# Five-string resonator banjo

**Who needs it, and why**
- Players who perform beside fiddles and guitars without an amplifier. The sound must go forward to the listeners, not into the player.
- It is the showpiece of the range: gold-coloured metalwork, ornament on the neck.

**Volume and maker**
- 2,000 a year.
- An instrument factory with woodworking and light metalwork. Its finest router cutter is 1 mm, and it has no veneer press.

**Must fit**
- Standard 11 inch head, medium collar: seat 279.4 mm across.
- Standard 17.5 mm (11/16 inch) bridge height.
- Steel loop-end strings of 0.25, 0.30, 0.41, 0.58 and 0.25 mm, tuned D4, B3, G3, D3, G4. Nominal scale 670 mm, 22 frets. They pull 320 N together.
- Replacement pegs: four in straight 10 mm holes; the short string's with a tapered shank, 3/8 inch over its splines.
- The players' 1/4 inch banjo wrench.
- A case 1,060 x 390 x 150 mm inside.

**Playing and setting up**
- Mass 6 kg at most, for playing on a strap.
- Head pulled down evenly round its edge, adjustable from 4,800 to 6,400 N in total.
- Strings 1.5 to 3 mm above the twelfth fret at pitch. This can be trimmed without cutting wood, and the neck's bow can be corrected with the strings on.
- String angle over the bridge adjustable from 13 to 15 degrees.
- At least three turns of a tuning button to one turn of the string's post.
- The forearm may press with 150 N near the head's edge without damping the head.
- The resonator comes off by hand, without tools and with the strings on.

**Environment**
- Heated rooms in winter, damp stages in summer, sweat on everything that is touched.

## Design

## What pulls on a banjo

Three loads shape the instrument. The strings pull 320 N along the neck. At a 14 degree break they press the bridge down with 2 x 320 x sin 7° = 78 N. The head needs up to 6,400 N round its edge, twenty times the string pull. The forearm adds 150 N.

## Closing the head's pull on itself

The head stretches over a ring on a round rim. A brass hoop, 5 x 12 mm in section, presses on the head's edge ring, and hooks draw the hoop down. With 24 hooks each carries 6,400/24 = 267 N. Sixteen would be quicker to set, but their pitch grows from 14.5 to 22.5 degrees. The hoop's sag between hooks grows with the fourth power of that, 5.8 times, and the brief wants even tension. The heel forces one gap of 24 degrees in any case.

The hooks need something to pull against. Twenty-four separate shoes would each need a bolt through the rim. One flange round the rim does it without those holes, and it can also carry the sound openings. It bears up against a shoulder on the rim: 6,400 N on a land 3.4 mm wide and 867 mm round is 2.2 MPa, which maple takes across its grain.

The flange is die-cast zinc, so its 22 slots, sleeve and tail boss come from one die. The hooks pull about 9.4 mm outside the shoulder and try to dish it. A sleeve 10 mm deep resists this. Stress is estimated at 60 to 80 MPa, still to be tested.

## Weight where it helps the sound

A heavy ring under the film reflects vibration back into it. The cast bronze ring weighs about 1.4 kg (186 mm² x 830 mm x 8.8 g/cm³). The rim below can then be light. Its 765 cm³ weigh 0.54 kg in maple; in aluminium they would weigh 2.1 kg and take the instrument from 5.3 to 6.8 kg, over the limit. Three bent plies run the grain round the rim.

## A bowl that lifts off

A resonator behind the pot turns the sound forward through the flange's slots. A bowl pressed from veneers is ruled out without a press. Instead, two bent mahogany plies and a lining make the wall, and a back is carved from solid boards to a 1,067 mm dome.

The flange rests on a ledge in the wall, so arm load goes straight into the wood. Four thumbscrews through the slots clamp rim brackets to lugs in the wall. They only hold the bowl on, and fingers can undo them.

## Placing the neck on a head that gives

The 22nd fret lies 482 mm from the nut and must stay outside the hoop's 145.4 mm radius. The nut therefore stands 632 mm from the head's centre, and the bridge about 40 mm beyond the centre.

The tight head yields by an estimated 26 N/mm under the bridge, so 78 N sinks it 3 mm. The heel is cut for that. Ignoring it would lower the strings by 1.5 mm at the twelfth fret, from 2.1 to 0.6 mm.

A wooden bar through the pot could hold the neck, but trimming its angle means cutting wood. Two 8 mm brass rods hold it instead, screwed onto hanger bolts in the heel. The strings pass 26 mm above the heel's upper contact and the lower rod lies 39 mm below it, so that rod carries 320 x 26/39 = 210 N. Nuts on both sides of the rim's tail wall push or pull it, which trims string height.

## A neck that can be pulled straight

The neck is mahogany, about 18 mm deep at the nut. At mid-neck the strings run some 13 mm in front of its bending axis. A steel rod about 5 mm behind the axis balances them with roughly 320 x 13/5 = 830 N. It is brazed to a cross pin near the heel and tightened at the peghead with the same 1/4 inch wrench, under a small cover.

## Frets for a 1 mm cutter

The finest cutter makes a 1 mm slot, so the fret wire has a 0.95 mm tang, 1.3 mm over its barbs. The slots stop 0.4 mm short of the rosewood's edges, and glued plastic bindings back those thin ends. Pockets, slots and outline are routed in one set-up.

## Setting the angle over the bridge

A fixed tailpiece cannot be adjusted. This one hinges on a post bolted to the flange. Its nose reaches 66 mm forward, and five holes in the lip space the strings and hold them down. A 53 mm nose would meet the head at an estimated 14.6 degrees, or at 13.9 with a slack head.

At 15 degrees the strings press the bridge down with 2 x 320 x sin 7.5° = 84 N, which sinks a head at 4,800 N by 4.3 mm. With the nose lowered to the level of the head's edge, the middle string then rises 9 mm in the 41 mm from lip to bridge, or 12.4 degrees. It falls at 2.7 degrees toward the nut, so the angle is 15.1 degrees. The head also gives under the nose, which keeps the two apart.

At that setting the strings' line, drawn on to the post, passes 18 mm below the hinge. An M3 screw 11 mm below the hinge holds the tailpiece with 320 x 18/11 = 524 N. Turning the screw in lowers the nose.

The tailpiece is laser-cut 2.5 mm brass, bent up. In 2 mm sheet its floor would reach some 340 MPa behind the cheeks, close to where half-hard brass yields. In 2.5 mm it may reach 245 MPa, an estimate to be tested, so the sheet is half-hard.

## Arm and tuning

The armrest is pressed brass, its underside 8 mm above the head. Two legs clamp to hooks at 113.5 and 142.5 degrees from the neck, which leaves finger room at the thumbscrew at 164 degrees.

Plain friction pegs turn 1:1 and fail the brief. Worm-geared machines need a locating screw beside each 10 mm hole. Bought 4:1 planetary pegs need only the hole; a geared fifth peg goes in the neck's side.

## Making and buying

- **Flange:** die-cast with 3 degrees of draft in the slots, then bored and drilled.
- **Hoop:** rolled from bar, brazed, and notched with a 6 mm ball cutter.
- **Hooks:** bent from wire and hardened.
- **Tone ring:** cast, then turned on its seats; the hollow stays as cast.
- **Rods, nuts, pins, lugs:** turned from bar.
- **Neck, veneer, back, bridge:** routed.
- **Bought:** head, pegs, strings, hanger bolts, dots, the tailpiece's hinge pin, standard screws, nuts and washers.

The visible metalwork, apart from frets, strings and small bought fasteners, is nickel- and gold-plated.

## Order of assembly

The truss rod goes into the neck under a glued strip. Fingerboard, bindings, dots, frets and veneer follow, and the neck is lacquered as one. On the rim go flange, tone ring, head, hoop, hooks and nuts, then the brackets. The rods are swung into the pot and draw the neck in. Tail bracket, tailpiece, armrest, bridge and strings follow. Once the neck is set, the truss cover goes on, and the resonator last.

## Check against the brief

- **Case:** met; 962 x 351 x 131 mm, including peg buttons, in 1,060 x 390 x 150 mm.
- **Mass:** met at 5.3 kg, against 6 kg.
- **Standard head, bridge, strings, pegs and wrench; scale and 22 frets:** met; seat 279.4 mm, bridge 17.5 mm, peg holes 10 mm, fifth peg 3/8 inch, hook and truss nuts 1/4 inch, scale 670 mm.
- **Head pull:** to be tested, for evenness across the 24 degree gap at the heel and for the flange's long-term strength. The hook nuts set the pull; 267 N a hook gives 6,400 N. Zinc creeps, so the flange may dish over the years. The hook nuts take up the slack, not the stress: creep at 60 to 80 MPa and the hoop's sag over the gap must be worked out, and the sleeve or hoop deepened if need be.
- **String height:** met by estimate, 2 to 2.3 mm with a straight neck and a tight head, depending on the tailpiece's setting. At 4,800 N the bridge sinks about 1 mm further, which leaves at least 1.6 mm up to 14 degrees over the bridge, too close to 1.5 mm for an estimate. At 15 degrees it leaves about 1.45 mm, a miss. In both cases the lower rod's nuts must bring the strings back up. A 0.2 mm bow makes it 2.6 mm, and players who like low strings will trim the lower rod.
- **Trimming height and bow:** met, by rod nuts and truss nut.
- **Bridge angle:** 13 degrees is met, as the nose can rise 5 mm. With a head at 4,800 N, 15 isn't shown: 15.1 rests on an estimated sink. That has to be measured before release, and the nose lengthened if it falls short.
- **Tuning:** met, 4:1 against 3:1.
- **Forearm:** to be tested. The legs stand off-centre, so a load at the armrest's tail end works their clamps hardest. Slip there and the gap left over the head must be worked out first.
- **Resonator off by hand:** met, four thumbscrews.
- **Sound forward:** to be tested by ear.
- **Showpiece:** met; gold plating, nine peghead inlays and fingerboard dots.
- **Maker and volume:** met for the 1 mm cutter, by 1 mm fret slots and inlay pockets. Working hours for 2,000 a year, and who casts and plates, are still to be settled.
- **Climate and sweat:** to be tested. The solid back will rise and fall with the seasons, as there is no veneer press. Whether its glued edge holds has to be worked out before release.

design.py (build123d, millimetres) builds the pieces and their assembly, and ends with product, the parts list, where each made piece names the folder of its shop programs. Part 1 of 2:

FILE: design.py
"""Pot frame: origin in the middle of the head, y toward the neck, z out of the head.
Neck frame: origin on the glue face under the nut's edge, on the third string."""
from math import cos, exp, radians, sqrt, tan

from build123d import *


BASE = (Align.CENTER, Align.CENTER, Align.MIN)
TOP = (Align.CENTER, Align.CENTER, Align.MAX)

# Pot
HEAD_R, FILM = 279.4 / 2, 0.25  # seat of a standard 11 inch head, medium collar
BORE_R, SEAT_R, WAIST_R = 241.3 / 2, 136.5, 136  # three-ply rim, its grain running round
RIM_TOP, SKIRT_END, RIM_BOTTOM = -13, -20, -71
CREST, RING_LIP, RING_BORE, HOLLOW_R = 2, -7, SEAT_R + 0.2, 2.5  # tone ring
HOLLOW = [(126, RIM_TOP), (133.5, -4.5), (134, RIM_TOP)]  # cast under the crest
HOOP_R, HOOP_T, HOOP_EDGE, RELIEF_W, NOTCH_D = 145.4, 5, 1, 50, 6
HOOP_H, HOOP_TOP, RELIEF_DEPTH = 12, 1, 3
HOOKS, HOOK_FIRST, HOOK_PITCH, HOOK_R = 12, 12, 14.5, 147.4  # on each side, in degrees from the neck
HOOK_WIRE, HOOK_BEND, HOOK_TURN, HOOK_TIP, HOOK_Z = 3.6, 3.6, 115, 1, -3
HOOK_SHANK, HOOK_THREAD, HOOK_HOLE = 49, 18, 4.5  # M4
NUT_AF, HOOK_NUT_L, TRUSS_NUT_L = 6.35, 16, 10  # for the 1/4 inch banjo wrench
FLANGE_R, SLOT_R, SLOT_L, SLOT_W, SLOT_END = 166.5, 157.5, 31, 10.5, 7
FLANGE_Z, FLANGE_T = -35, 3
FLANGE_BORE, HUB_R, HUB_T, BEAD_R, BEAD_H, HEEL_GAP = WAIST_R + 0.3, 151, 4.5, 144.5, 4.5, 48
SLEEVE_R, SLEEVE_H, BOSS_D, BOSS_HOLE = 140, 10, 11, 5  # the sleeve keeps the hooks from dishing the flange
HOOK_ANGLES = [side * (HOOK_FIRST + HOOK_PITCH * i) for side in (1, -1) for i in range(HOOKS)]
SLOT_ANGLES = [side * (HOOK_FIRST + HOOK_PITCH * (i + 0.5)) for side in (1, -1) for i in range(HOOKS - 1)]
ROD_D, ROD_HOLE, ROD_THREAD, ROD_TAP, ROD_SOCKET = 8, 10, 38, 16, 9  # coordinator rods
ROD_Z, ROD_L, KEY_HOLE = (-25.5, -60), (246, 264.5), 3.5  # short and long; a 13 mm socket passes under the tail bolt
BOLT_L, BOLT_OUT, BOLT_PILOT = 70, 30, 3.5  # M5 hanger bolts

# Resonator
RESO_R, RESO_TOP, TRIM_T, TRIM_H, TRIM_ARC = 175.5, -34, 2.5, 5, 344
WALL_T, WALL_H, WALL_TAPER, LINING_T, LINING_DROP = 12, 47, 3, 2.5, 14
LEDGE = RESO_TOP - FLANGE_Z + FLANGE_T  # the flange rests on it, so that the lugs only hold the resonator on
BACK_R, BACK_T, DOME_R = 167, 5, 1067  # a carved back
WALL_R, FLANGE_SEAT, BACK_SEAT = RESO_R - WALL_T, FLANGE_R + 0.7, BACK_R + 0.25
LINING_R = WALL_R - LINING_T
THUMB_ANGLES = [side * SLOT_ANGLES[i] for side in (1, -1) for i in (2, 10)]
THUMB_D, THUMB_H = 12.5, 4
THUMB_STEM, THUMB_THREAD, THREAD_RELIEF = 14, 9, 1.5  # M4
LUG_W, LUG_L, LUG_TAIL, LUG_SCREW, LUG_PITCH, LUG_PILOT = 10, 9, 7.5, 6, 1.8, 4.2  # its tail is a wood screw
BRACKET = dict(t=2.5, width=20, reach=26.5, drop=20, eye=SLOT_R - WAIST_R, eye_d=5, holes=[(5.5, 12), (-5.5, 12)], hole_d=3.4)
BRACKET_Z = FLANGE_Z - SLEEVE_H
LUG_R, LUG_Z = LINING_R - 0.1, BRACKET_Z - BRACKET["t"] - LUG_W / 2  # the lug's flat shoulder spans the lining's curve

# Armrest
ARM_ANGLE, ARM_SPAN, ARM_IN, ARM_OUT, ARM_CORNER = SLOT_ANGLES[8], 70.5, 131.5, 156, 22
ARM_T, ARM_Z, ARM_ROLL, ARM_SKIRT = 2, 8, 4.5, 7
GARLAND_R, GARLAND_PITCH, GARLAND_PAIRS, ENGRAVED = 142.5, 2.4, 11, 0.3
LEG_HOOKS, LEG_T, LEG_W, LEG_TAB, LEG_L = (7, 9), 3, 18, 16, 35
CLAMP_Z, CLAMP_W, CLAMP_T, CLAMP_SCREWS = -21, 10, 4, (4, -4)  # an M3 screw on each side of the hook

POST_D, POST_TAP, EYE_D, EYE_HOLE, PIN_D, PIN_Z = 8, 10, 5, 2.9, 2.5, 8
POST_Y = -HOOP_R - POST_D / 2
TAIL_NOSE, TAIL_BACK, NOSE_W, TAIL_W, PIN_L = 66, -12, 34, 26, 32
TAIL_T, TAIL_BEND, TAIL_Z, TAIL_DROP, LIP_H = 2.5, 1.6, -6, 11, 7
TAIL_OUT = TAIL_T + TAIL_BEND
POST_HOLE, POST_HOLE_Y = 7, 0.5  # set forward, so that the floor clears the post when the strung tailpiece is screwed down
CHEEK_BACK, CHEEK_END, CHEEK_TOP, CHEEK_R = -3, 12, 3.5, 4  # under the cover
TAIL_SWING, LID_OPEN = (-1.83, 4.5), 68.5  # until the nose meets the head, the floor the post, and the cover's heel the floor
WINDOW_L, WINDOW_W, WINDOW_Y, GUIDE_SPREAD = 26, 5.5, 56, 31
GUIDE_D, GUIDE_Z = 1.2, TAIL_Z + TAIL_T + 1  # five holes in the nose's lip space the strings and hold them down
STRING_PINS = [(11, 18), (5.5, 9), (0, 18), (-5.5, 9), (-11, 18)]
ADJUSTER_L, ADJUSTER_HEAD, ADJUSTER_Z = 11, 4, -11  # M3, for the 1/4 inch banjo wrench
LID_END, LID_W, LID_ARCH, LID_HEEL, HEEL_W, EARS_W, PANEL_INSET = 30, 30.5, 3, -4.5, 25, 29.5, 3
LID_T, EAR_BEND, EAR_R, PANEL_H, HEEL_SLOPE, HEEL_CLEAR = 1, 0.8, 2.5, 0.8, 20, 3.35
TAIL_BRACKET = dict(t=2, width=16, reach=19.5, drop=25, eye=-POST_Y - WAIST_R, eye_d=BOSS_HOLE, holes=[(0, BRACKET_Z - ROD_Z[1])], hole_d=9)

# Neck
SCALE, FRETS, NUT_Y = 670, 22, 632
NECK_ANGLE, PEGHEAD_ANGLE, PEGHEAD_T = 2.5, 15, 14
NUT_X, NUT_W, NUT_T, NUT_H = 4, 30.5, 5, 6.8
NUT_SECTION = [(0, 0), (NUT_T, 0), (NUT_T, NUT_H - NUT_T * tan(radians(PEGHEAD_ANGLE / 2))), (0, NUT_H)]
TAPER, UPPER_TAPER = 0.6, 1  # degrees of each edge, and of the bass edge above the fifth peg
BUMP_AT, BUMP_L = 135, 30
NECK_DEPTH, NECK_SLOPE, HEEL_AT, HEEL_BOTTOM = 18, 0.012, 430, RIM_BOTTOM + 1
HEEL_STEPS = [(HOOP_R + 0.8, SKIRT_END), (HEAD_R, -30), (BEAD_R + 4, BRACKET_Z - 1), (WAIST_R, HEEL_BOTTOM)]  # radius, down to
BOARD_L, BINDING_T, FRET_W, LARGE_DOT, SMALL_DOT = 488, 1, 2, 6, 3
BOARD_T, VENEER_T, DOT_T, FRET_H, FRET_BEVEL = 5, 1, 1.5, 1, 10
FRET_SLOT, TANG_W, BARBS_W = 1, 0.95, 1.3
SLOT_DEPTH, TANG_H, SLOT_WALL = 1.8, 1.5, 0.4  # the slots are blind, so the board grips each tang at its flanks and its ends
FRET_AT = [SCALE * (1 - 2 ** (-n / 12)) for n in range(FRETS + 1)]
DOT_ROW = [(9, 0), (17, 0)]  # small dots, mirrored about the middle of a fret's field
DOT_ARMS = {1: [(5.5, 7.5), (10, 13.5)], 3: [(5.5, 6), (10, 11.5)], 5: [(6, 5.5), (11, 10.5)], 6: [(10, 0)],
            7: [(9, 4.5), (15.5, 8)], 10: [(9, 4), (16, 6.5)], 12: [(9, 3), (16.5, 6)], 15: DOT_ROW,
            16: [(11.5, 0)], 17: DOT_ROW, 19: DOT_ROW, 22: DOT_ROW}
TRUSS_L, TRUSS_WIRE, TRUSS_OUT, TRUSS_THREAD, TRUSS_Z, TRUSS_SLOPE = 457, 4.5, 11, 20, -5.1, 1.5  # M5
TRUSS_SLOT, TRUSS_PAST, FILLER_T = 5.2, 9, 5
ANCHOR_AT, ANCHOR_D, ANCHOR_L, ANCHOR_SEAT, ANCHOR_HOLE = 440, 10, 27, 29, 4.6
POCKET_W, POCKET_L, POCKET_DEPTH, WASHER_SLOT = 10, 39, 10.4, (14.5, 4.5)  # lets a thin 1/4 inch socket straight in
PIP_AT, PIP_D, FIFTH_AT, FIFTH_LEAN = (-17, -164.5), 3, (-17.5, -141.5, -7.5), 20
PIP_DEPTH, PIP_H, PIP_SLOPE = 3.5, 2.5, 4
FIFTH_D, FIFTH_SEAT, FIFTH_DEPTH = 10, 7, 16.5  # the peg's body, and how far in its shoulder and its tip lie
FIFTH_TAPER, FIFTH_GRIP, SPLINES, SPLINE_H = (8.7, 8), 0.05, 16, 0.4  # standard tapered shank, 3/8 inch over its splines; a tighter core would split the neck

# Peghead, on its face from the back of the nut; outlines are chains of arcs through these points
PEGHEAD_EDGE = [(15.4, 0), (15.6, 9), (16.5, 18), (18.5, 24), (22, 28), (28, 35), (29, 45), (33.5, 57), (35, 71),
                (26.5, 76), (24, 85), (27, 97), (34, 108), (38, 132), (21.5, 144), (20, 151), (14.5, 154), (7, 153.5), (0, 156)]
PEGS, PEG_HOLE, PEG_POST, BUSH_L = [(18, 61), (19.5, 122), (-19.5, 122), (-18, 61)], 10, 6.4, 13.5  # standard 10 mm peg holes
COVER_EDGE = [(15, 0), (11, 13), (9.7, 27), (7.5, 37), (0, 44)]
COVER_T, COVER_SCREWS = 2, [(9.3, 4), (-9.3, 4), (0, 39)]
INLAY_T, INLAY_PLAY = 0.5, 0.05
INLAY_Y, STROKE = 91, 0.9  # inlays are strokes along these chains; their tips are as round as the cutter
LEAF = [(5.8, 22), (10.5, 21.3), (14.4, 16.4), (17.2, 17.1), (19.9, 18.7), (18.3, 16.4), (17.2, 14), (19.3, 14.1), (21.3, 14),
        (15.2, 8.5), (15.6, 1.2), (12.3, 7), (11.8, 14), (10.2, 19.4), (5.8, 22)]
SCROLL = [(5, -35), (7.5, -37), (7.2, -41.5), (6.8, -44.5), (8, -47.5), (10.2, -47.5), (11.7, -50), (15, -50.5), (13.5, -48)]
PRONGS = [[(4, -37.2), (6.3, -38.2), (7.2, -41.5)], [(3.7, -39.4), (5.7, -40.2), (6.9, -43)]]
DIAMOND = [(0, 21), (1.5, 18.6), (3.3, 16.5), (0.8, 13.6), (-1.4, 10.6), (-1.5, 8.8), (0, 8)]
ROSETTE = [(5.5, 0), (2.8, 0.1), (0, 0), (0.7, 3), (2.2, 5.2), (4, 4.6), (3.2, 2.7)]
INLAYS = {"leaf": [LEAF], "scroll": [SCROLL, *PRONGS], "diamond": [[(i * x, y) for x, y in DIAMOND] for i in (1, -1)],
          "rosette": [[(i * x, j * y) for x, y in ROSETTE] for i in (1, -1) for j in (1, -1)]}

# Bridge and strings, first to fifth
BRIDGE_Y, BRIDGE_L, BRIDGE_H, BRIDGE_FOOT, BRIDGE_TOP = -42.5, 80, 17.5, 5.5, 2.5  # a standard 11/16 inch bridge
CAP_L, CAP_H, ARCH_X, ARCH_W, ARCH_H = 64, 3, 15, 16, 6.5
BRIDGE_PITCH, NUT_PITCH, GROOVE = 10.7, 8, 0.8
GAUGES = [0.25, 0.3, 0.41, 0.58, 0.25]
STRING_PULL, DOWNFORCE, HOOK_PULL, ARM_LOAD = [60, 61, 72, 67, 60], 78, 267, 150  # newtons
# At pitch the bridge sinks into the head by HEAD_SAG; the heel is cut so that the strings then clear the twelfth fret by ACTION.
HEAD_SAG, ACTION = 3, 2.1  # the head is drawn flat, so the strings stand higher than they play
NUT_Z = BRIDGE_H - HEAD_SAG + NUT_H - 2 * (BOARD_T + FRET_H + ACTION + GROOVE) - SCALE * tan(radians(NECK_ANGLE))

POT = Pos(0, 0, RESO_R) * Rot(90, 0, 0)
NECK = Pos(0, NUT_Y, NUT_Z) * Rot(-NECK_ANGLE, 0, 0)  # in the pot frame
TAIL = Pos(0, POST_Y, PIN_Z)
PEGHEAD = Pos(NUT_X, NUT_T, 0) * Rot(-PEGHEAD_ANGLE, 0, 0)  # in the neck frame
TRUSS = Pos(NUT_X, 0, TRUSS_Z) * Rot(TRUSS_SLOPE - 90, 0, 0)
FIFTH = Pos(FIFTH_AT) * Rot(0, -90, 0)


def spoke(angle, r=0, z=0):
    """A place on the pot, angle degrees from the neck, with y pointing outward."""
    return Rot(0, 0, angle) * Pos(0, r, z)


def treble_edge(s):
    """The neck's edges at s from the nut."""
    return NUT_X + NUT_W / 2 + s * tan(radians(TAPER))


def bass_edge(s):
    t = min(max((s - BUMP_AT) / BUMP_L, 0), 1)
    share = 2 * t * t if t < 0.5 else 1 - 2 * (1 - t) ** 2
    return (1 - share) * (NUT_X - NUT_W / 2 - s * tan(radians(UPPER_TAPER))) - share * treble_edge(s)


def dots(d):
    """Where the position dots of diameter d lie."""
    found = []
    for n in range(1, FRETS + 1):
        x, y, arms = NUT_X * (n <= 5), -(FRET_AT[n - 1] + FRET_AT[n]) / 2, DOT_ARMS.get(n, [])
        if (len(arms) == 2) == (d == LARGE_DOT):
            found.append((x, y))
        if d == SMALL_DOT:
            found += sorted({(x + i * u, y + j * v) for u, v in arms for i in (1, -1) for j in (1, -1)})
    return found


def arc_face(points, mirrored=False):
    """The face inside a chain of three-point arcs; a mirrored one is closed across its foot."""
    with BuildSketch() as sketch:
        with BuildLine():
            for i in range(0, len(points) - 2, 2):
                ThreePointArc(*points[i:i + 3])
            if mirrored:
                mirror(about=Plane.YZ)
                Line(points[0], (-points[0][0], points[0][1]))
        make_face()
    return sketch.sketch


def rounded_face(*corners):
    """A polygon; a corner (x, y, r) is rounded."""
    with BuildSketch() as sketch:
        with BuildLine():
            Polyline([c[:2] for c in corners], close=True)
        make_face()
        for x, y, r in (c for c in corners if len(c) == 3):
            fillet(sketch.vertices().sort_by_distance((x, y))[0], r)
    return sketch.sketch


def symmetric_face(*half):
    """A rounded polygon from the corners of its right half."""
    return rounded_face(*half, *[(-x, *rest) for x, *rest in half[::-1]])


def turned(*corners):
    """A section of (r, z) corners, revolved about z."""
    with BuildPart() as part:
        with BuildSketch(Plane.XZ):
            add(rounded_face(*corners))
        revolve(axis=Axis.Z)
    return part.part


def screw_shank(d, length, root=0.76):
    """Section of a turned thread, from its chamfered tip up to its relief."""
    r, core = d / 2, root * d / 2
    return [(0, -length), (core, -length), (r, r - core - length), (r, -THREAD_RELIEF), (core, -THREAD_RELIEF), (core, 0)]


def make_disc(d, height, bore=0):
    with BuildPart() as part:
        Cylinder(d / 2, height, align=BASE)
        if bore:
            Hole(bore / 2)
    return part.part


# ---- Pot

def rim_section():
    return [(BORE_R, RIM_TOP), (SEAT_R, RIM_TOP), (SEAT_R, SKIRT_END - 1), (HEAD_R, SKIRT_END - 1),
            (HEAD_R, FLANGE_Z), (WAIST_R, FLANGE_Z), (WAIST_R, RIM_BOTTOM), (BORE_R, RIM_BOTTOM)]


def rim_holes():
    """Mouth, diameter and depth: neck bolts, long rod, short rod's socket, bracket screws."""
    inward, outward = Rot(-90, 0, 0), Rot(90, 0, 0)
    return [*[(spoke(0, r, z) * inward, 5.5, 22) for r, z in zip((HEAD_R, WAIST_R), ROD_Z)],
            (spoke(180, WAIST_R, ROD_Z[1]) * inward, ROD_HOLE, 22),
            (spoke(180, BORE_R - 0.2, ROD_Z[0]) * outward, ROD_HOLE, ROD_SOCKET),
            *[(spoke(a) * Pos(x, WAIST_R, BRACKET_Z - z) * inward, 2.1, 11) for a in THUMB_ANGLES for x, z in BRACKET["holes"]]]


def drill_cut(mouth, d, depth):
    """What a twist drill takes out below its mouth."""
    return mouth * turned((0, 0), (d / 2, 0), (d / 2, -depth), (0, -depth - 0.3 * d))


def make_rim():
    with BuildPart() as part:
        add(turned(*rim_section()))
        add([drill_cut(*hole) for hole in rim_holes()], mode=Mode.SUBTRACT)
    return part.part


def tone_ring_section():
    return [(HEAD_R, SKIRT_END), (HEAD_R, -FILM, CREST), (HEAD_R - 2 * CREST, -FILM, CREST), (BORE_R, RING_LIP),
            (BORE_R, RIM_TOP), HOLLOW[0], (*HOLLOW[1], HOLLOW_R), HOLLOW[2], (RING_BORE, RIM_TOP), (RING_BORE, SKIRT_END)]


def make_tone_ring():
    return turned(*tone_ring_section())


def make_head():  # its collar and edge ring
    r, collar = HEAD_R + 0.1, HOOP_TOP - HOOP_H
    return turned((0, 0), (r + FILM, 0, CREST + FILM), (r + FILM, collar), (r + 4.5, collar), (r + 4.5, collar - 4.5),
                  (r, collar - 4.5), (r, -FILM, CREST), (0, -FILM))


def hook_wire(d, shank, tip):
    """A round section along the hook, with the inside of its bend where the hook bears."""
    grow = (d - HOOK_WIRE) / 2
    with BuildPart() as part:
        with BuildLine(Plane.YZ):
            Line((grow, -shank), (grow, 0))
            bend = CenterArc((-HOOK_BEND, 0), HOOK_BEND + grow, 0, HOOK_TURN)
            Line(bend @ 1, bend @ 1 + (bend % 1) * tip)
        with BuildSketch(Plane((0, grow, -shank))):
            Circle(d / 2)
        sweep()
    return part.part


def make_hook():
    with BuildPart() as part:
        add(hook_wire(HOOK_WIRE, HOOK_SHANK, HOOK_TIP))
        with Locations((0, 0, -HOOK_SHANK)):
            Cylinder(2, HOOK_THREAD, align=BASE)
    return part.part


def make_hoop():  # rolled from bar, its ends brazed under the fingerboard
    notch = hook_wire(NOTCH_D, 1, 5)
    with BuildPart() as part:
        Cylinder(HOOP_R, HOOP_H, align=TOP)
        Hole(HOOP_R - HOOP_T)
        fillet(part.edges().group_by(Axis.Z)[-1], HOOP_EDGE)
        with Locations((0, HOOP_R)):
            Box(RELIEF_W, 20, RELIEF_DEPTH, align=TOP, mode=Mode.SUBTRACT)
        add([spoke(a, HOOK_R, HOOK_Z - HOOP_TOP) * notch for a in HOOK_ANGLES], mode=Mode.SUBTRACT)
    return part.part


def make_hex_nut(d, flats, length):
    r = flats / 2 - 0.1
    with BuildPart() as part:
        with BuildSketch():
            RegularPolygon(flats / 2, 6, major_radius=False)
        extrude(amount=length)
        add(turned((d / 2, 0), (r, 0), (r + 1.5, 1.5), (r + 1.5, length - 1.5), (r, length), (d / 2, length)), mode=Mode.INTERSECT)
    return part.part


def flange_holes():
    return [spoke(a, HOOK_R) for a in HOOK_ANGLES]


def flange_casting():
    bore, bead, end = FLANGE_BORE - 0.7, HEAD_R + 0.4, (SLOT_L - SLOT_END) / 2
    sag = end ** 2 / (2 * SLOT_R)
    with BuildPart() as slot:
        with BuildSketch(Plane.XY.offset(-HUB_T)):
            add(arc_face([(-end - 2, -sag), (0, -SLOT_W / 2), (end + 2, -sag), (0, SLOT_W / 2), (-end - 2, -sag)]))
            with Locations((end, -sag), (-end, -sag)):
                Circle(SLOT_END / 2)
        extrude(amount=HUB_T + 1, taper=3)
    with BuildPart() as part:
        add(turned((bore, 0), (bead, 0, 0.4), (bead + 0.3, BEAD_H), (BEAD_R - 1, BEAD_H, 2.5), (BEAD_R - 0.6, 0, 0.5), (FLANGE_R, 0),
                   (FLANGE_R - 0.1, -FLANGE_T), (HUB_R + 0.8, -FLANGE_T, 0.5), (HUB_R, -HUB_T, 0.8), (SLEEVE_R + 0.3, -HUB_T, 1),
                   (SLEEVE_R, -SLEEVE_H), (bore + 0.4, -SLEEVE_H)))
        with Locations((0, POST_Y)):
            Cone(BOSS_D / 2 - 0.3, BOSS_D / 2, SLEEVE_H, align=TOP)
            fillet(part.edges(Select.NEW).filter_by_position(Axis.Z, -HUB_T, -FLANGE_T), 0.35)
            Hole(BOSS_HOLE / 2)
        add([spoke(a, SLOT_R) * slot.part for a in SLOT_ANGLES], mode=Mode.SUBTRACT)
        with BuildSketch(Plane((0, BEAD_R, -HUB_T))):
            RectangleRounded(HEEL_GAP + 0.5, 40, 2, align=(Align.CENTER, Align.MIN))
        extrude(amount=HUB_T + 1, taper=3, mode=Mode.SUBTRACT)
    return part.part


def make_flange():
    with BuildPart() as part:
        add(flange_casting())
        Hole(FLANGE_BORE)
        with Locations(flange_holes()):
            Hole(HOOK_HOLE / 2)
    return part.part


def make_rod(length):
    """Coordinator rod: tapped M5 for the hanger bolt, threaded M8 at the tail, cross-drilled for a key."""
    r = ROD_D / 2
    with BuildPart() as part:
        add(turned((2.5, 0), (r, 0), (r, 0.8 - length), (r - 0.8, -length), (0, -length), (0, -ROD_TAP), (2.5, -ROD_TAP)))
        add(drill_cut(Pos(), 4.2, ROD_TAP + 3), mode=Mode.SUBTRACT)
        with Locations(Pos(0, 0, -BORE_R) * Rot(90, 0, 0)):
            Hole(KEY_HOLE / 2)
    return part.part

def make_bracket(t, width, reach, drop, eye, eye_d, holes, hole_d):
    """An angle on the rim, under the flange."""
    with BuildPart() as part:
        with BuildSketch(Plane.YZ):
            add(rounded_face((0, 0, 2 * t), (reach, 0), (reach, -t), (t, -t, t), (t, -drop), (0, -drop)))
        extrude(amount=width / 2, both=True)
        fillet(part.edges().filter_by(Axis.Z).group_by(Axis.Y)[-1] + part.edges().filter_by(Axis.Y).group_by(Axis.Z)[0], 2)
        with Locations((0, eye)):
            Hole(eye_d / 2)
        with Locations([Pos(x, 0, -z) * Rot(90, 0, 0) for x, z in holes]):
            Hole(hole_d / 2)
    return part.part


# ---- Resonator

def lug_holes():
    return [(spoke(a, LUG_R, LUG_Z - RESO_TOP) * Rot(90, 0, 0), LUG_PILOT, LUG_TAIL + 2.8) for a in THUMB_ANGLES]

def make_resonator_wall():
    """Two plies, and a lining that takes the lugs."""
    trim, lip, seat = RESO_R - TRIM_T, FLANGE_SEAT, BACK_SEAT
    with BuildPart() as part:
        add(turned((lip, 0), (trim, 0), (trim, -TRIM_H), (RESO_R, -TRIM_H),
                   (RESO_R - WALL_TAPER, TRIM_H - WALL_H), (trim - WALL_TAPER, TRIM_H - WALL_H), (trim - WALL_TAPER, -WALL_H),
                   (seat, -WALL_H), (seat, BACK_T - WALL_H), (LINING_R, BACK_T - WALL_H), (LINING_R, -LINING_DROP),
                   (WALL_R, -LINING_DROP), (WALL_R, -LEDGE), (lip, -LEDGE)))
        with Locations((0, WALL_R)):
            Box(HEEL_GAP, 30, RESO_TOP - RIM_BOTTOM, align=TOP, mode=Mode.SUBTRACT)
        for mouth, d, depth in lug_holes():
            add(drill_cut(mouth, d, depth), mode=Mode.SUBTRACT)
            with Locations(mouth):
                Hole(LUG_SCREW / 2, LUG_TAIL + 0.1)
    return part.part


def dome(r):
    """Height of the back's inner face at radius r, from its glue land."""
    return sqrt(DOME_R ** 2 - LINING_R ** 2) - sqrt(DOME_R ** 2 - r * r)


def make_resonator_back():
    """Two book-matched boards, carved to a dome with a flat glue land."""
    with BuildPart() as part:
        with BuildSketch(Plane.XZ):
            with BuildLine():
                inner, outer = (RadiusArc((LINING_R, z), (0, dome(0) + z), DOME_R) for z in (0, -BACK_T))
                Polyline(inner @ 0, (BACK_R, 0), (BACK_R, -BACK_T), outer @ 0)
                Line(inner @ 1, outer @ 1)
            make_face()
        revolve(axis=Axis.Z)
    return part.part


def make_resonator_binding(r, arc):
    with BuildPart() as part:
        with BuildSketch(Plane.YZ.rotated((0, 0, 180 - arc / 2))):
            with Locations((r - TRIM_T / 2, 0)):
                Rectangle(TRIM_T, TRIM_H)
        revolve(axis=Axis.Z, revolution_arc=arc)
    return part.part


def make_wall_lug():
    """Square stud on a wood screw, cross-tapped M4."""
    with BuildPart() as part:
        Box(LUG_W, LUG_W, LUG_L, align=BASE)
        add(turned(*screw_shank(LUG_SCREW, LUG_TAIL, 1 - 1.2 * LUG_PITCH / LUG_SCREW), (0, 0)))
        with Locations(Pos(0, 0, LUG_R - SLOT_R) * Rot(90, 0, 0)):
            Hole(2)
    return part.part


def thumbscrew_section():
    r, top = THUMB_D / 2, THUMB_STEM + THUMB_H
    return [*screw_shank(4, THUMB_THREAD), (4, 0), (4, THUMB_STEM), (r - 0.5, THUMB_STEM), (r, THUMB_STEM + 0.5),
            (r, top - 0.5), (r - 0.5, top), (r - 2, top), (r - 2.5, top + 0.5), (0, top + 0.5)]


def make_thumbscrew():
    return turned(*thumbscrew_section())


# ---- Armrest

def armrest_plan(spare=0):
    with BuildSketch() as plan:
        Circle(ARM_OUT + 10)
        Circle(ARM_IN - spare, mode=Mode.SUBTRACT)
        reach = 2 * ARM_OUT * tan(radians(ARM_SPAN / 2))
        Polygon((0, -2 * spare), (reach, 2 * ARM_OUT - 2 * spare), (-reach, 2 * ARM_OUT - 2 * spare), align=None, mode=Mode.INTERSECT)
        fillet(plan.vertices().group_by(Axis.Y)[0], ARM_CORNER)
    return plan.sketch


def engraving(places):  # pairs of leaves for the floral engraving
    with BuildPart() as part:
        with BuildSketch(*places):
            with PolarLocations(1.5, 2, start_angle=50, angular_range=160):
                add(arc_face([(0, 0), (4, -1.3), (8, 0), (4, 1.3), (0, 0)]))
        extrude(amount=-ENGRAVED, taper=52)
    return part.part


def armrest_garland():
    return engraving([spoke(side * k * GARLAND_PITCH, GARLAND_R, ARM_T) * Rot(0, 0, side * 90) for side in (1, -1) for k in range(GARLAND_PAIRS)])


def armrest_form(skin, bottom):
    """The round block that the armrest is pressed over, grown by skin."""
    r = ARM_OUT - ARM_T + skin
    return turned((0, skin), (r, skin, ARM_ROLL - ARM_T + skin), (r, bottom), (0, bottom))


def make_armrest():
    with BuildPart() as part:
        add(armrest_form(ARM_T, ARM_T - ARM_SKIRT))
        add(armrest_form(0, -ARM_SKIRT), mode=Mode.SUBTRACT)
        extrude(armrest_plan(), ARM_SKIRT, both=True, mode=Mode.INTERSECT)
        add(armrest_garland(), mode=Mode.SUBTRACT)
    return part.part


def make_armrest_leg():
    with BuildPart() as part:
        with BuildSketch(Plane.YZ):
            add(rounded_face((LEG_T, 0, 2 * LEG_T), (LEG_T - LEG_TAB, 0), (LEG_T - LEG_TAB, -LEG_T), (0, -LEG_T, LEG_T), (0, -LEG_L), (LEG_T, -LEG_L)))
        extrude(amount=LEG_W / 2, both=True)
        fillet(part.edges().filter_by(Axis.Y).group_by(Axis.Z)[0], 2)
        with Locations([Pos(x, 0, CLAMP_Z - ARM_Z) * Rot(90, 0, 0) for x in CLAMP_SCREWS]):
            Hole(3.4 / 2)
    return part.part


def make_armrest_clamp():
    with BuildPart() as part:
        with BuildSketch():
            RectangleRounded(LEG_W, CLAMP_W, 2)
        extrude(amount=CLAMP_T)
        with Locations([(x, 0) for x in CLAMP_SCREWS]):
            Hole(1.5)
    return part.part


# ---- Tailpiece

def tail_post_section():
    shoulder, foot = TAIL_Z - 2.5, FLANGE_Z - PIN_Z
    return [(0, 2.7), (EYE_D / 2, 2.7, 2.2), (EYE_D / 2, shoulder), (POST_D / 2, shoulder - 1), (POST_D / 2, foot), (0, foot)]


def make_tail_post():
    """It is bolted down on the flange, and the strings pull it against the hoop."""
    foot = Pos(0, 0, FLANGE_Z - PIN_Z) * Rot(180, 0, 0)
    with BuildPart() as part:
        add(turned(*tail_post_section()))
        add(drill_cut(foot, 3.3, POST_TAP + 2), mode=Mode.SUBTRACT)
        with Locations(foot):
            Hole(2, POST_TAP)
        with Locations(Rot(0, 90, 0)):
            Hole(EYE_HOLE / 2)
    return part.part


def tailpiece_plate():
    """The flat between the bends: it flares to the nose, has a window there, and is relieved at both ends of the cheeks."""
    edge, floor, round_end = TAIL_W / 2, TAIL_W / 2 - TAIL_OUT, TAIL_T / 2
    back, front = CHEEK_BACK - TAIL_T, CHEEK_END + TAIL_T
    half = [(edge, TAIL_BACK + TAIL_OUT), (edge, back, round_end), (floor, back, round_end), (floor, front, round_end), (edge, front, round_end),
            (LID_W / 2, LID_END), (NOSE_W / 2, TAIL_NOSE - TAIL_OUT)]
    with BuildSketch() as plate:
        add(symmetric_face(*half))
        with Locations((0, WINDOW_Y)):
            SlotOverall(WINDOW_L, WINDOW_W, mode=Mode.SUBTRACT)
    return plate.sketch


def tailpiece_flanges():
    """Where each flange leaves the plate, and its width, height and corners: the lip, the back, and the two cheeks."""
    cheeks = [Pos(side * (TAIL_W / 2 - TAIL_OUT), (CHEEK_BACK + CHEEK_END) / 2, TAIL_Z) * Rot(0, 0, -side * 90) for side in (1, -1)]
    return [(Pos(0, TAIL_NOSE - TAIL_OUT, TAIL_Z), NOSE_W, LIP_H, 1.5),
            (Pos(0, TAIL_BACK + TAIL_OUT, TAIL_Z + TAIL_T) * Rot(180, 0, 0), TAIL_W, TAIL_T + TAIL_DROP, 4),
            *[(place, CHEEK_END - CHEEK_BACK, CHEEK_TOP - TAIL_Z, CHEEK_R) for place in cheeks]]


def bent_flange(width, height, corner):
    with BuildPart() as part:
        with BuildSketch(Plane.YZ):
            add(rounded_face((-1, 0), (TAIL_OUT, 0, TAIL_OUT), (TAIL_OUT, height), (TAIL_BEND, height), (TAIL_BEND, TAIL_T, TAIL_BEND), (-1, TAIL_T)))
        extrude(amount=width / 2, both=True)
        split(bisect_by=Plane.XZ, keep=Keep.BOTTOM)
        fillet(part.edges().filter_by(Axis.Y).group_by(Axis.Z)[-1], corner)
    return part.part


def string_guides():
    return [Pos((2 - i) * GUIDE_SPREAD / 4, TAIL_NOSE, GUIDE_Z) * Rot(-90, 0, 0) for i in range(5)]


def make_tailpiece():
    with BuildPart() as part:
        with BuildSketch(Plane.XY.offset(TAIL_Z)):
            add(tailpiece_plate())
        extrude(amount=TAIL_T)
        add([place * bent_flange(*sizes) for place, *sizes in tailpiece_flanges()])
        with Locations((0, POST_HOLE_Y)):
            Hole(POST_HOLE / 2)
        with Locations(STRING_PINS, Rot(0, 90, 0)):
            Hole(PIN_D / 2)
        with Locations(string_guides()):
            Hole(GUIDE_D / 2, TAIL_OUT)
        with Locations(Pos(0, 0, ADJUSTER_Z) * Rot(90, 0, 0)):
            Hole(1.5)
    return part.part


def lid_plan(inset=0, back=LID_HEEL):
    """Parallel from the heel to the cheeks' end, then flared to an arch."""
    half = [(LID_W / 2 - 1.2 * inset, LID_END - 0.7 * inset), (HEEL_W / 2 - inset, CHEEK_END), (HEEL_W / 2 - inset, back + inset)]
    with BuildSketch() as plan:
        with BuildLine():
            sides = Polyline(*half, *[(-x, y) for x, y in half[::-1]])
            ThreePointArc(sides @ 0, (0, LID_END + LID_ARCH - inset), sides @ 1)
        make_face()
        fillet(plan.vertices().group_by(Axis.Y)[-1] + plan.vertices().group_by(Axis.Y)[0], 1)
    return plan.sketch


def lid_form(skin):
    """The block that the cover is pressed over, grown by skin: a table with two ears, a sloping heel, and a raised panel that runs back to the heel."""
    top, inset, depth = CHEEK_TOP + skin, PANEL_INSET + (LID_T - skin) / 3, 14
    with BuildPart() as part:
        with Locations((0, CHEEK_END / 2, top)):
            Box(EARS_W - 2 * (LID_T - skin), 30, depth + skin, align=TOP)
        split(bisect_by=Plane(Rot(HEEL_SLOPE, 0, 0) * Pos(0, 0, HEEL_CLEAR + skin)), keep=Keep.BOTTOM)
        fillet(part.edges().filter_by(Plane.YZ).filter_by_position(Axis.Z, -2, top), EAR_BEND + skin)
        with Locations((0, CHEEK_END + 2 * LID_T - skin, top)):
            Box(50, 30, depth + skin, align=(Align.CENTER, Align.MIN, Align.MAX))
        for step in (0, 1):
            with BuildSketch(Plane.XY.offset(top + step * PANEL_H)):
                add(lid_plan(inset + step, -PANEL_INSET))
        loft()
    return part.part


def lid_sprig():
    return engraving([Pos(0, y, CHEEK_TOP + LID_T + PANEL_H) for y in (5.5, 11, 16.5)])


def make_tailpiece_cover():
    """It lies on the cheeks, and its ears hang outside them."""
    ear = (CHEEK_END - EAR_R) / 2, CHEEK_END + EAR_R
    with BuildPart() as part:
        add(lid_form(LID_T))
        add([lid_form(0), lid_sprig()], mode=Mode.SUBTRACT)
        with BuildSketch():
            add(lid_plan())
            with Locations((0, ear[0])):
                Rectangle(EARS_W + 1, ear[1])
        extrude(amount=10, both=True, mode=Mode.INTERSECT)
        with BuildSketch(Plane.YZ):
            Rectangle(80, 10, align=(Align.CENTER, Align.MIN))
            with Locations((ear[0], 0)):
                SlotOverall(ear[1], 2 * EAR_R)
            Circle(PIN_D / 2, mode=Mode.SUBTRACT)  # tight on the spring pin, so that the cover stays put
        extrude(amount=20, both=True, mode=Mode.INTERSECT)
    return part.part


def make_adjusting_screw():
    with BuildPart() as part:
        add(make_hex_nut(0, NUT_AF, ADJUSTER_HEAD))
        add(turned(*screw_shank(3, ADJUSTER_L), (0, 0)))
    return part.part


def string_pin_section():
    r = PIN_D / 2 + 0.03  # the knurl on its shank stands 0.1 higher
    return [(0, -TAIL_T), (r - 0.2, -TAIL_T), (r, 0.4 - TAIL_T), (r, 0), (1.9, 0), (1.9, 0.8), (1, 0.8), (1, 2), (1.9, 2), (1.9, 3), (0, 3)]


def make_string_pin():
    return turned(*string_pin_section())


# ---- Neck

def neck_section(y):
    """The neck's round back: it deepens into the heel and flares into the peghead."""
    flare = max(y - NUT_T, 0) ** 2
    left, right = bass_edge(-y) - 0.024 * flare, treble_edge(-y) + 0.024 * flare
    depth = NECK_DEPTH - NECK_SLOPE * y + 90 / (1 + exp((HEEL_AT + y) / 7)) + 0.016 * flare
    with BuildSketch(Plane.XZ.offset(-y)) as section:
        with BuildLine():
            Bezier((left, 0), (left, -0.86 * depth), ((left + right) / 2, -1.52 * depth), (right, -0.86 * depth), (right, 0))
            Line((right, 0), (left, 0))
        make_face()
    return section.sketch


def truss_depth(s):
    return -TRUSS_Z + s * tan(radians(TRUSS_SLOPE))


def truss_pocket():
    with BuildSketch() as pocket:
        with Locations((NUT_X, 0)):
            RectangleRounded(POCKET_W, POCKET_L, 2.2, align=(Align.CENTER, Align.MIN))
            RectangleRounded(*WASHER_SLOT, 2.2, align=(Align.CENTER, Align.MIN))
    return pocket.sketch


def neck_holes():
    """Mouth, diameter and depth: hanger bolts, cover screws."""
    return [*[(NECK.inverse() * Pos(0, r - 0.1, z) * Rot(90, 0, 0), BOLT_PILOT, BOLT_L - BOLT_OUT + 1) for r, z in zip((HEAD_R, WAIST_R), ROD_Z)],
            *[(PEGHEAD * Pos(at), 1.4, 8) for at in COVER_SCREWS]]


def fifth_socket():
    """Section of the fifth peg's spot face and tapered hole."""
    spot, mouth, tip, floor = FIFTH_D / 2 + 0.05, FIFTH_TAPER[0] / 2, FIFTH_TAPER[1] / 2, -FIFTH_DEPTH - 0.4
    return [(0, 0), (spot, 0), (spot, -FIFTH_SEAT), (mouth, -FIFTH_SEAT), (tip, -FIFTH_DEPTH), (tip, floor), (0, floor)]


def neck_loft():
    with BuildPart() as part:
        loft([neck_section(y) for y in range(-511, 60, 7)])
    return part.part


def hand_stop():
    """Side view of what is carved away behind the peghead."""
    return rounded_face((200, -PEGHEAD_T), (24, -PEGHEAD_T, 20), (0, -PEGHEAD_T - 24), (0, -90), (200, -90))


def neck_carving():
    with BuildPart() as part:
        add(neck_loft())
        with BuildSketch(PEGHEAD * Pos(0, 110, 1)):
            Rectangle(90, 120)
        extrude(amount=-PEGHEAD_T - 2)
        with BuildSketch(PEGHEAD * Plane.YZ.location):
            Rectangle(200, 50, align=Align.MIN)
            add(hand_stop())
        extrude(amount=100, both=True, mode=Mode.SUBTRACT)
        with BuildSketch(PEGHEAD):
            Rectangle(200, 200, align=(Align.CENTER, Align.MIN))
            add(arc_face(PEGHEAD_EDGE, True), mode=Mode.SUBTRACT)
        extrude(amount=50, both=True, mode=Mode.SUBTRACT)
        tops = [20] + [z for _, z in HEEL_STEPS]
        steps = [corner for (r, z), top in zip(HEEL_STEPS, tops) for corner in ((r, top), (r, z))]
        add(NECK.inverse() * turned((0, 20), *steps, (300, HEEL_BOTTOM), (300, -150), (0, -150)), mode=Mode.SUBTRACT)
    return part.part


def make_neck():
    with BuildPart() as part:
        add(neck_carving())
        with BuildSketch(Plane.YZ.offset(NUT_X)):
            Polygon((1, 0), (-ANCHOR_AT - TRUSS_PAST, 0), *[(-s, -truss_depth(s) - TRUSS_SLOT / 2 - 0.1) for s in (ANCHOR_AT + TRUSS_PAST, -1)], align=None)
        extrude(amount=TRUSS_SLOT / 2, both=True, mode=Mode.SUBTRACT)
        extrude(truss_pocket(), -POCKET_DEPTH, mode=Mode.SUBTRACT)
        with Locations((NUT_X, -ANCHOR_AT)):
            Hole(ANCHOR_D / 2 + 0.1, ANCHOR_SEAT)
        with Locations([PEGHEAD * Pos(at) for at in PEGS]):
            Hole(PEG_HOLE / 2, 2 * PEGHEAD_T)
        add([FIFTH * turned(*fifth_socket()), *[drill_cut(*hole) for hole in neck_holes()]], mode=Mode.SUBTRACT)
    return part.part


def make_truss_rod():
    with BuildPart() as part:
        Cylinder(TRUSS_WIRE / 2, TRUSS_L, align=TOP)
        Cylinder(2.5, TRUSS_THREAD, align=TOP)
    return part.part


def make_truss_anchor():
    with BuildPart() as part:
        with Locations((0, 0, -ANCHOR_SEAT / 2)):
            Cylinder(ANCHOR_D / 2, ANCHOR_L)
        with Locations(Pos(0, 0, -truss_depth(ANCHOR_AT)) * Rot(TRUSS_SLOPE - 90, 0, 0)):
            Hole(ANCHOR_HOLE / 2)
    return part.part


def make_filler_strip():
    end = ANCHOR_AT - ANCHOR_D / 2 - 1
    with BuildPart() as part:
        with BuildSketch():
            Polygon((0, 0), (-end, 0), *[(-s, TRUSS_SLOT / 2 - truss_depth(s)) for s in (end, 0)], align=None)
        extrude(amount=FILLER_T)
    return part.part


def edge_line(edge, inset, start=0, end=BOARD_L):
    """A neck edge from the nut to the hoop, moved inward by inset; two arcs make the step at the fifth peg."""
    a, b, d, e = [(edge(s) + inset * (1 if edge is bass_edge else -1), -s) for s in (start, BUMP_AT, BUMP_AT + BUMP_L, end)]
    with BuildLine() as line:
        if edge is bass_edge:
            upper, lower = Line(a, b, mode=Mode.PRIVATE), Line(d, e, mode=Mode.PRIVATE)
            FilletPolyline(a, upper @ 1 + (upper % 1) * (BUMP_L / 4), lower @ 0 - (lower % 0) * (BUMP_L / 4), e, radius=BUMP_L + 5)
        else:
            Line(a, e)
    return line.wire()


def board_plan():
    bass, treble = edge_line(bass_edge, BINDING_T), edge_line(treble_edge, BINDING_T)
    with BuildSketch() as plan:
        with BuildLine():
            add([bass, treble])
            Line(bass @ 0, treble @ 0)
            RadiusArc(bass @ 1, treble @ 1, HOOP_R + 1)
        make_face()
    return plan.sketch


def make_fingerboard():
    with BuildPart() as part:
        extrude(board_plan(), BOARD_T, dir=(0, 0, 1))
        with BuildSketch(Plane.XY.offset(BOARD_T)):
            for n in range(1, FRETS + 1):
                with Locations(fret_middle(n)):
                    SlotOverall(fret_length(n), FRET_SLOT)
        extrude(amount=-SLOT_DEPTH, mode=Mode.SUBTRACT)
        with Locations((0, 0, BOARD_T)):
            for d in (LARGE_DOT, SMALL_DOT):
                with Locations(dots(d)):
                    Hole(d / 2 + 0.05, DOT_T)
            with Locations(PIP_AT):
                Hole(PIP_D / 2 + 0.05, PIP_DEPTH)
    return part.part


def make_treble_binding():
    with BuildPart() as part:
        Box(BINDING_T, BOARD_L, BOARD_T, align=(Align.MAX, Align.MAX, Align.CENTER))
    return part.part


def make_bass_binding():
    path = edge_line(bass_edge, BINDING_T / 2)
    with BuildPart() as part:
        with BuildSketch(Plane(path @ 0, x_dir=(0, 0, 1), z_dir=path % 0)):
            Rectangle(BOARD_T, BINDING_T)
        sweep(path=path)
    return part.part


def fret_middle(n):
    return (treble_edge(FRET_AT[n]) + bass_edge(FRET_AT[n])) / 2, -FRET_AT[n]


def fret_length(n):
    """Of the slot, and of the tang's foot."""
    return round(treble_edge(FRET_AT[n]) - bass_edge(FRET_AT[n]) - 2 * (BINDING_T + SLOT_WALL), 1)

def fret_tang():  # each row of barbs as one ridge
    half = [(TANG_W / 2, -TANG_H), (BARBS_W / 2, -TANG_H / 2), (TANG_W / 2, -TANG_H / 2), (TANG_W / 2, 0)]
    return [(-y, z) for y, z in half[::-1]] + half


def make_fret(n):
    with BuildPart() as part:
        with BuildSketch(Plane.YZ):
            with BuildLine():
                crown = ThreePointArc((FRET_W / 2, 0), (0, FRET_H), (-FRET_W / 2, 0))
                Polyline(crown @ 1, *fret_tang(), crown @ 0)
            make_face()
        extrude(amount=30, both=True)
        with BuildSketch(Plane.XZ):
            with Locations((0, -TANG_H)):
                Trapezoid(fret_length(n), TANG_H + 2 * FRET_H, 90 - FRET_BEVEL, align=(Align.CENTER, Align.MIN))
        extrude(amount=FRET_W, both=True, mode=Mode.INTERSECT)
    return part.part

def groove():
    """A vee for a string, along y, below z = 0."""
    with BuildPart() as part:
        with BuildSketch(Plane.XZ):
            Polygon((0, -GROOVE), *[(side * 2 * GROOVE * tan(radians(30)), GROOVE) for side in (1, -1)], align=None)
        extrude(amount=8, both=True)
    return part.part


def make_nut():
    with BuildPart() as part:
        with BuildSketch(Plane.YZ.offset(NUT_X)):
            Polygon(*NUT_SECTION, align=None)
        extrude(amount=NUT_W / 2, both=True)
        add([Pos((2 - i) * NUT_PITCH, 0, NUT_H) * Rot(-PEGHEAD_ANGLE / 2, 0, 0) * groove() for i in range(4)], mode=Mode.SUBTRACT)
    return part.part


def make_pip():
    """The fifth string's nut: its groove carries the string clear of the fifth fret."""
    with BuildPart() as part:
        Cylinder(PIP_D / 2, PIP_DEPTH + PIP_H, align=TOP)
        add(Rot(-PIP_SLOPE, 0, 0) * groove(), mode=Mode.SUBTRACT)
    return part.part


def arcs(points):
    return [Edge.make_three_point_arc(*points[i:i + 3]) for i in range(0, len(points) - 2, 2)]


def inlay_face(name, play=0):
    with BuildSketch() as face:
        if name == "leaf":
            add(arc_face(LEAF))
            offset(amount=STROKE / 2 + play)
        else:
            for arc in (arc for chain in INLAYS[name] for arc in arcs(chain)):
                SlotArc(arc, STROKE + 2 * play)
    return face.face()


def inlay_places(name):
    """Right and left inlays are one piece, turned over."""
    turns = {"leaf": [(0, 0), (0, 180), (180, 0), (180, 180)], "scroll": [(0, 0), (0, 180)], "diamond": [(0, 0), (180, 180)], "rosette": [(0, 0)]}
    return [Pos(0, INLAY_Y, VENEER_T - INLAY_T / 2) * Rot(x, y, 0) * Pos(0, 0, -INLAY_T / 2) for x, y in turns[name]]


def make_inlay(name, play=0):
    with BuildPart() as part:
        extrude(inlay_face(name, play), INLAY_T, dir=(0, 0, 1))
    return part.part


def make_veneer():
    """The inlays lie in routed pockets, and wood stands inside their loops."""
    with BuildPart() as part:
        with BuildSketch():
            add(arc_face(PEGHEAD_EDGE, True))
            RectangleRounded(POCKET_W, 2 * (POCKET_L - NUT_T + 1) / cos(radians(PEGHEAD_ANGLE)), 2.2, mode=Mode.SUBTRACT)
        extrude(amount=VENEER_T)
        for places, d in ((PEGS, PEG_HOLE), (COVER_SCREWS, 2.2)):
            with Locations(places):
                Hole(d / 2)
        for name in INLAYS:
            pocket = make_inlay(name, INLAY_PLAY)
            add([place * pocket for place in inlay_places(name)], mode=Mode.SUBTRACT)
    return part.part


def make_truss_cover():
    with BuildPart() as part:
        extrude(arc_face(COVER_EDGE, True), COVER_T, dir=(0, 0, 1))
        chamfer(part.edges().group_by(Axis.Z)[-1], 1)
        with Locations([(*at, COVER_T) for at in COVER_SCREWS]):
            CounterSinkHole(1.1, 2, counter_sink_angle=90)
    return part.part


# ---- Bridge

def bridge_thickness(z):
    return BRIDGE_FOOT + (BRIDGE_TOP - BRIDGE_FOOT) * z / BRIDGE_H


def bridge_section(low, high):
    return [(0, low), (0, high), (-bridge_thickness(high), high), (-bridge_thickness(low), low)]


def bridge_outline():  # three feet
    top, inner, outer = BRIDGE_H - CAP_H, ARCH_X - ARCH_W / 2, ARCH_X + ARCH_W / 2
    half = [(inner, 0), (inner, ARCH_H, 5), (outer, ARCH_H, 5), (outer, 0), (BRIDGE_L / 2, 0), (BRIDGE_L / 2, 3), (CAP_L / 2 + 1, 5, 5), (CAP_L / 2, top)]
    return symmetric_face(*half)


def make_bridge():
    """It stands loose on the head, square face to the tailpiece, and the strings hold it down."""
    with BuildPart() as part:
        with BuildSketch(Plane.YZ):
            Polygon(*bridge_section(0, BRIDGE_H), align=None)
        extrude(amount=BRIDGE_L, both=True)
        with BuildSketch(Plane.XZ):
            add(bridge_outline())
        extrude(amount=BRIDGE_FOOT, both=True, mode=Mode.INTERSECT)
    return part.part


def make_bridge_cap():
    with BuildPart() as part:
        with BuildSketch(Plane.YZ):
            Polygon(*bridge_section(BRIDGE_H - CAP_H, BRIDGE_H), align=None)
        extrude(amount=CAP_L / 2, both=True)
        add([Pos((2 - i) * BRIDGE_PITCH, 0, BRIDGE_H) * groove() for i in range(5)], mode=Mode.SUBTRACT)
    return part.part


# ---- Bought pegs and fasteners

def make_peg_housing():  # the sealed gear case behind the peghead
    return turned((0, -16), (5, -16), (8.5, -12, 2), (8.5, 0), (PEG_HOLE / 2 - 0.15, 0), (PEG_HOLE / 2 - 0.15, 11), (4, 11), (4, 2),
                  (PEG_POST / 2 + 0.03, 2), (PEG_POST / 2 + 0.03, -4), (0, -4))


def make_peg_bush():
    with BuildPart() as part:
        add(make_hex_nut(PEG_POST + 0.1, 10, 3.2))
        add(Pos(0, 0, -BUSH_L) * make_disc(8, BUSH_L, PEG_POST + 0.1))
    return part.part


def make_peg_post(length):
    r = PEG_POST / 2
    with BuildPart() as part:
        add(turned((0, 0), (r, 0, 0.6), (r, -2), (r - 1.2, -4.5, 2), (r, -7), (r, -length), (0, -length)))
        with Locations(Pos(0, 0, -4.5) * Rot(0, 90, 0)):
            Hole(0.8)
    return part.part


def make_button():
    with BuildPart() as part:
        with BuildSketch(Plane.YZ):
            with Locations((0, 13.5)):
                RectangleRounded(21, 17.5, 8.5)
        extrude(amount=3.5, both=True)
        fillet(part.edges().filter_by(Plane.YZ), 2.5)
        add(turned((0, 0), (4, 0), (2.8, 7), (0, 7)))
    return part.part


def fifth_post_place():
    return Pos(0, 0, 5.5) * Rot(0, 0, FIFTH_LEAN) * Pos(0, 5.5) * Rot(0, 90, 0)


def make_fifth_housing():
    r, (mouth, tip) = FIFTH_D / 2, (Vector(d / 2, 0, -depth) for d, depth in zip(FIFTH_TAPER, (FIFTH_SEAT, FIFTH_DEPTH)))
    with BuildPart() as spline:  # it bites into the wood
        with BuildSketch(Plane(mouth)):
            RegularPolygon(SPLINE_H, 3)
        extrude(amount=(tip - mouth).length, dir=(tip - mouth).normalized())
    with BuildPart() as part:
        add(turned((0, tip.Z), (tip.X + FIFTH_GRIP / 2, tip.Z), (mouth.X + FIFTH_GRIP / 2, mouth.Z), (r, mouth.Z),
                   (r, 11.5), (4, 11.5), (4, 12), (4.7, 12), (4.7, 13.5), (0, 13.5)))
        with PolarLocations(0, SPLINES):
            add(spline.part)
        add(fifth_post_place() * turned((0, -5.5), (5.3, -5.5, 1), (5.3, 9, 1.5), (PEG_POST / 2 + 0.03, 9), (PEG_POST / 2 + 0.03, 5), (0, 5)))
    return part.part


def make_pan_screw(d, length, head_d, head_h, point):
    return turned((0, head_h), (head_d / 2, head_h, head_h / 2), (head_d / 2, 0), (d / 2, 0), (d / 2, point - length), (max(d / 2 - point, 0.1), -length), (0, -length))


def make_button_screw(d, length, head_d, head_h, key):
    with BuildPart() as part:
        add(turned((0, head_h), (head_d / 2, head_h, head_h - 0.3), (head_d / 2, 0), (d / 2, 0), (d / 2, -length), (0, -length)))
        with BuildSketch(Plane.XY.offset(head_h)):
            RegularPolygon(key / 2, 6, major_radius=False)
        extrude(amount=-0.6 * head_h, mode=Mode.SUBTRACT)
    return part.part


def make_hinge_pin():
    r, half = PIN_D / 2 + 0.04, PIN_L / 2
    return turned((0, -half), (r, -half, 0.6), (r, half, 0.6), (0, half))


def make_wood_screw(d, length):
    with BuildPart() as part:
        add(turned((0, 0), (d, 0), (d / 2, -d / 2), (d / 2, 1.2 * d - length), (0.1, -length), (0, -length)))
        for angle in (0, 90):
            Box(d, d / 4, d / 2.5, rotation=(0, 0, angle), align=TOP, mode=Mode.SUBTRACT)
    return part.part


if __name__ == "__main__":
    neck, tail = POT * NECK, POT * TAIL
    face, truss, fifth = neck * PEGHEAD, neck * TRUSS, neck * FIFTH
    outward, inward, over = Rot(-90, 0, 0), Rot(90, 0, 0), Rot(180, 0, 0)
    pegs = [face * Pos(at) for at in PEGS]
    posts = [peg * Pos(0, 0, 17) for peg in pegs] + [fifth * fifth_post_place() * Pos(0, 0, 18.5)]
    mounts = [POT * spoke(a) for a in THUMB_ANGLES]
    rods = [POT * Pos(0, 0, z) * outward for z in ROD_Z]
    neck_wall, tail_wall, tail_face = sqrt(BORE_R ** 2 - 7.5 ** 2) - 1.2, -sqrt(BORE_R ** 2 - 8 ** 2), -WAIST_R - TAIL_BRACKET["t"]
    clamps = [POT * spoke(HOOK_ANGLES[i], HOOK_R, CLAMP_Z) * outward for i in LEG_HOOKS]
    bridge = POT * Pos(0, BRIDGE_Y) * Rot(0, 0, 180)
    hook, hook_nut, thumbscrew, lug = make_hook(), make_hex_nut(4, NUT_AF, HOOK_NUT_L), make_thumbscrew(), make_wall_lug()
    bracket, bracket_screw, cover_screw = make_bracket(**BRACKET), make_pan_screw(2.9, 13, 5.5, 2.4, 2.3), make_wood_screw(2, 10)
    neck_washer, rod_washer, rod_nut = make_disc(15, 1.2, 5.3), make_disc(16, 1.6, 8.4), make_hex_nut(8, 13, 6.8)
    leg, clamp, clamp_screw, string_pin = make_armrest_leg(), make_armrest_clamp(), make_pan_screw(3, 10, 5.6, 2.4, 0.35), make_string_pin()
    large_dot, small_dot = make_disc(LARGE_DOT, DOT_T), make_disc(SMALL_DOT, DOT_T)
    housing, bush, post, button = make_peg_housing(), make_peg_bush(), make_peg_post(21 + PEGHEAD_T), make_button()
    assembly = Compound(children=[
        POT * make_rim(),  # Rim
        POT * make_tone_ring(),  # Tone ring
        POT * make_head(),  # Head
        POT * Pos(0, 0, FLANGE_Z) * make_flange(),  # Flange
        POT * Pos(0, 0, HOOP_TOP) * make_hoop(),  # Tension hoop
        *[POT * spoke(a, HOOK_R, HOOK_Z) * hook for a in HOOK_ANGLES],  # Hook
        *[POT * spoke(a, HOOK_R, FLANGE_Z - HUB_T) * over * hook_nut for a in HOOK_ANGLES],  # Hook nut
        rods[0] * Pos(0, 0, neck_wall) * make_rod(ROD_L[0]),  # Short rod
        rods[1] * Pos(0, 0, neck_wall) * make_rod(ROD_L[1]),  # Long rod
        *[rod * Pos(0, 0, neck_wall) * neck_washer for rod in rods],  # Neck washer
        *[rod * Pos(0, 0, tail_wall) * rod_washer for rod in rods],  # Rod washer
        *[rod * Pos(0, 0, tail_wall + 1.6) * rod_nut for rod in rods],  # Rod nut
        rods[1] * Pos(0, 0, tail_face) * over * rod_nut,  # Rod nut-3
        *[rod * Pos(0, 0, r - BOLT_OUT) * make_disc(5, BOLT_L) for rod, r in zip(rods, (HEAD_R, WAIST_R))],  # Hanger bolt
        neck * make_neck(),  # Neck
        truss * Pos(0, 0, TRUSS_OUT) * make_truss_rod(),  # Truss rod
        neck * Pos(NUT_X, -ANCHOR_AT) * make_truss_anchor(),  # Truss anchor
        truss * Pos(0, 0, 0.1) * make_disc(10, 1, 5.3),  # Small washer
        truss * Pos(0, 0, 1.1) * make_hex_nut(5, NUT_AF, TRUSS_NUT_L),  # Truss nut
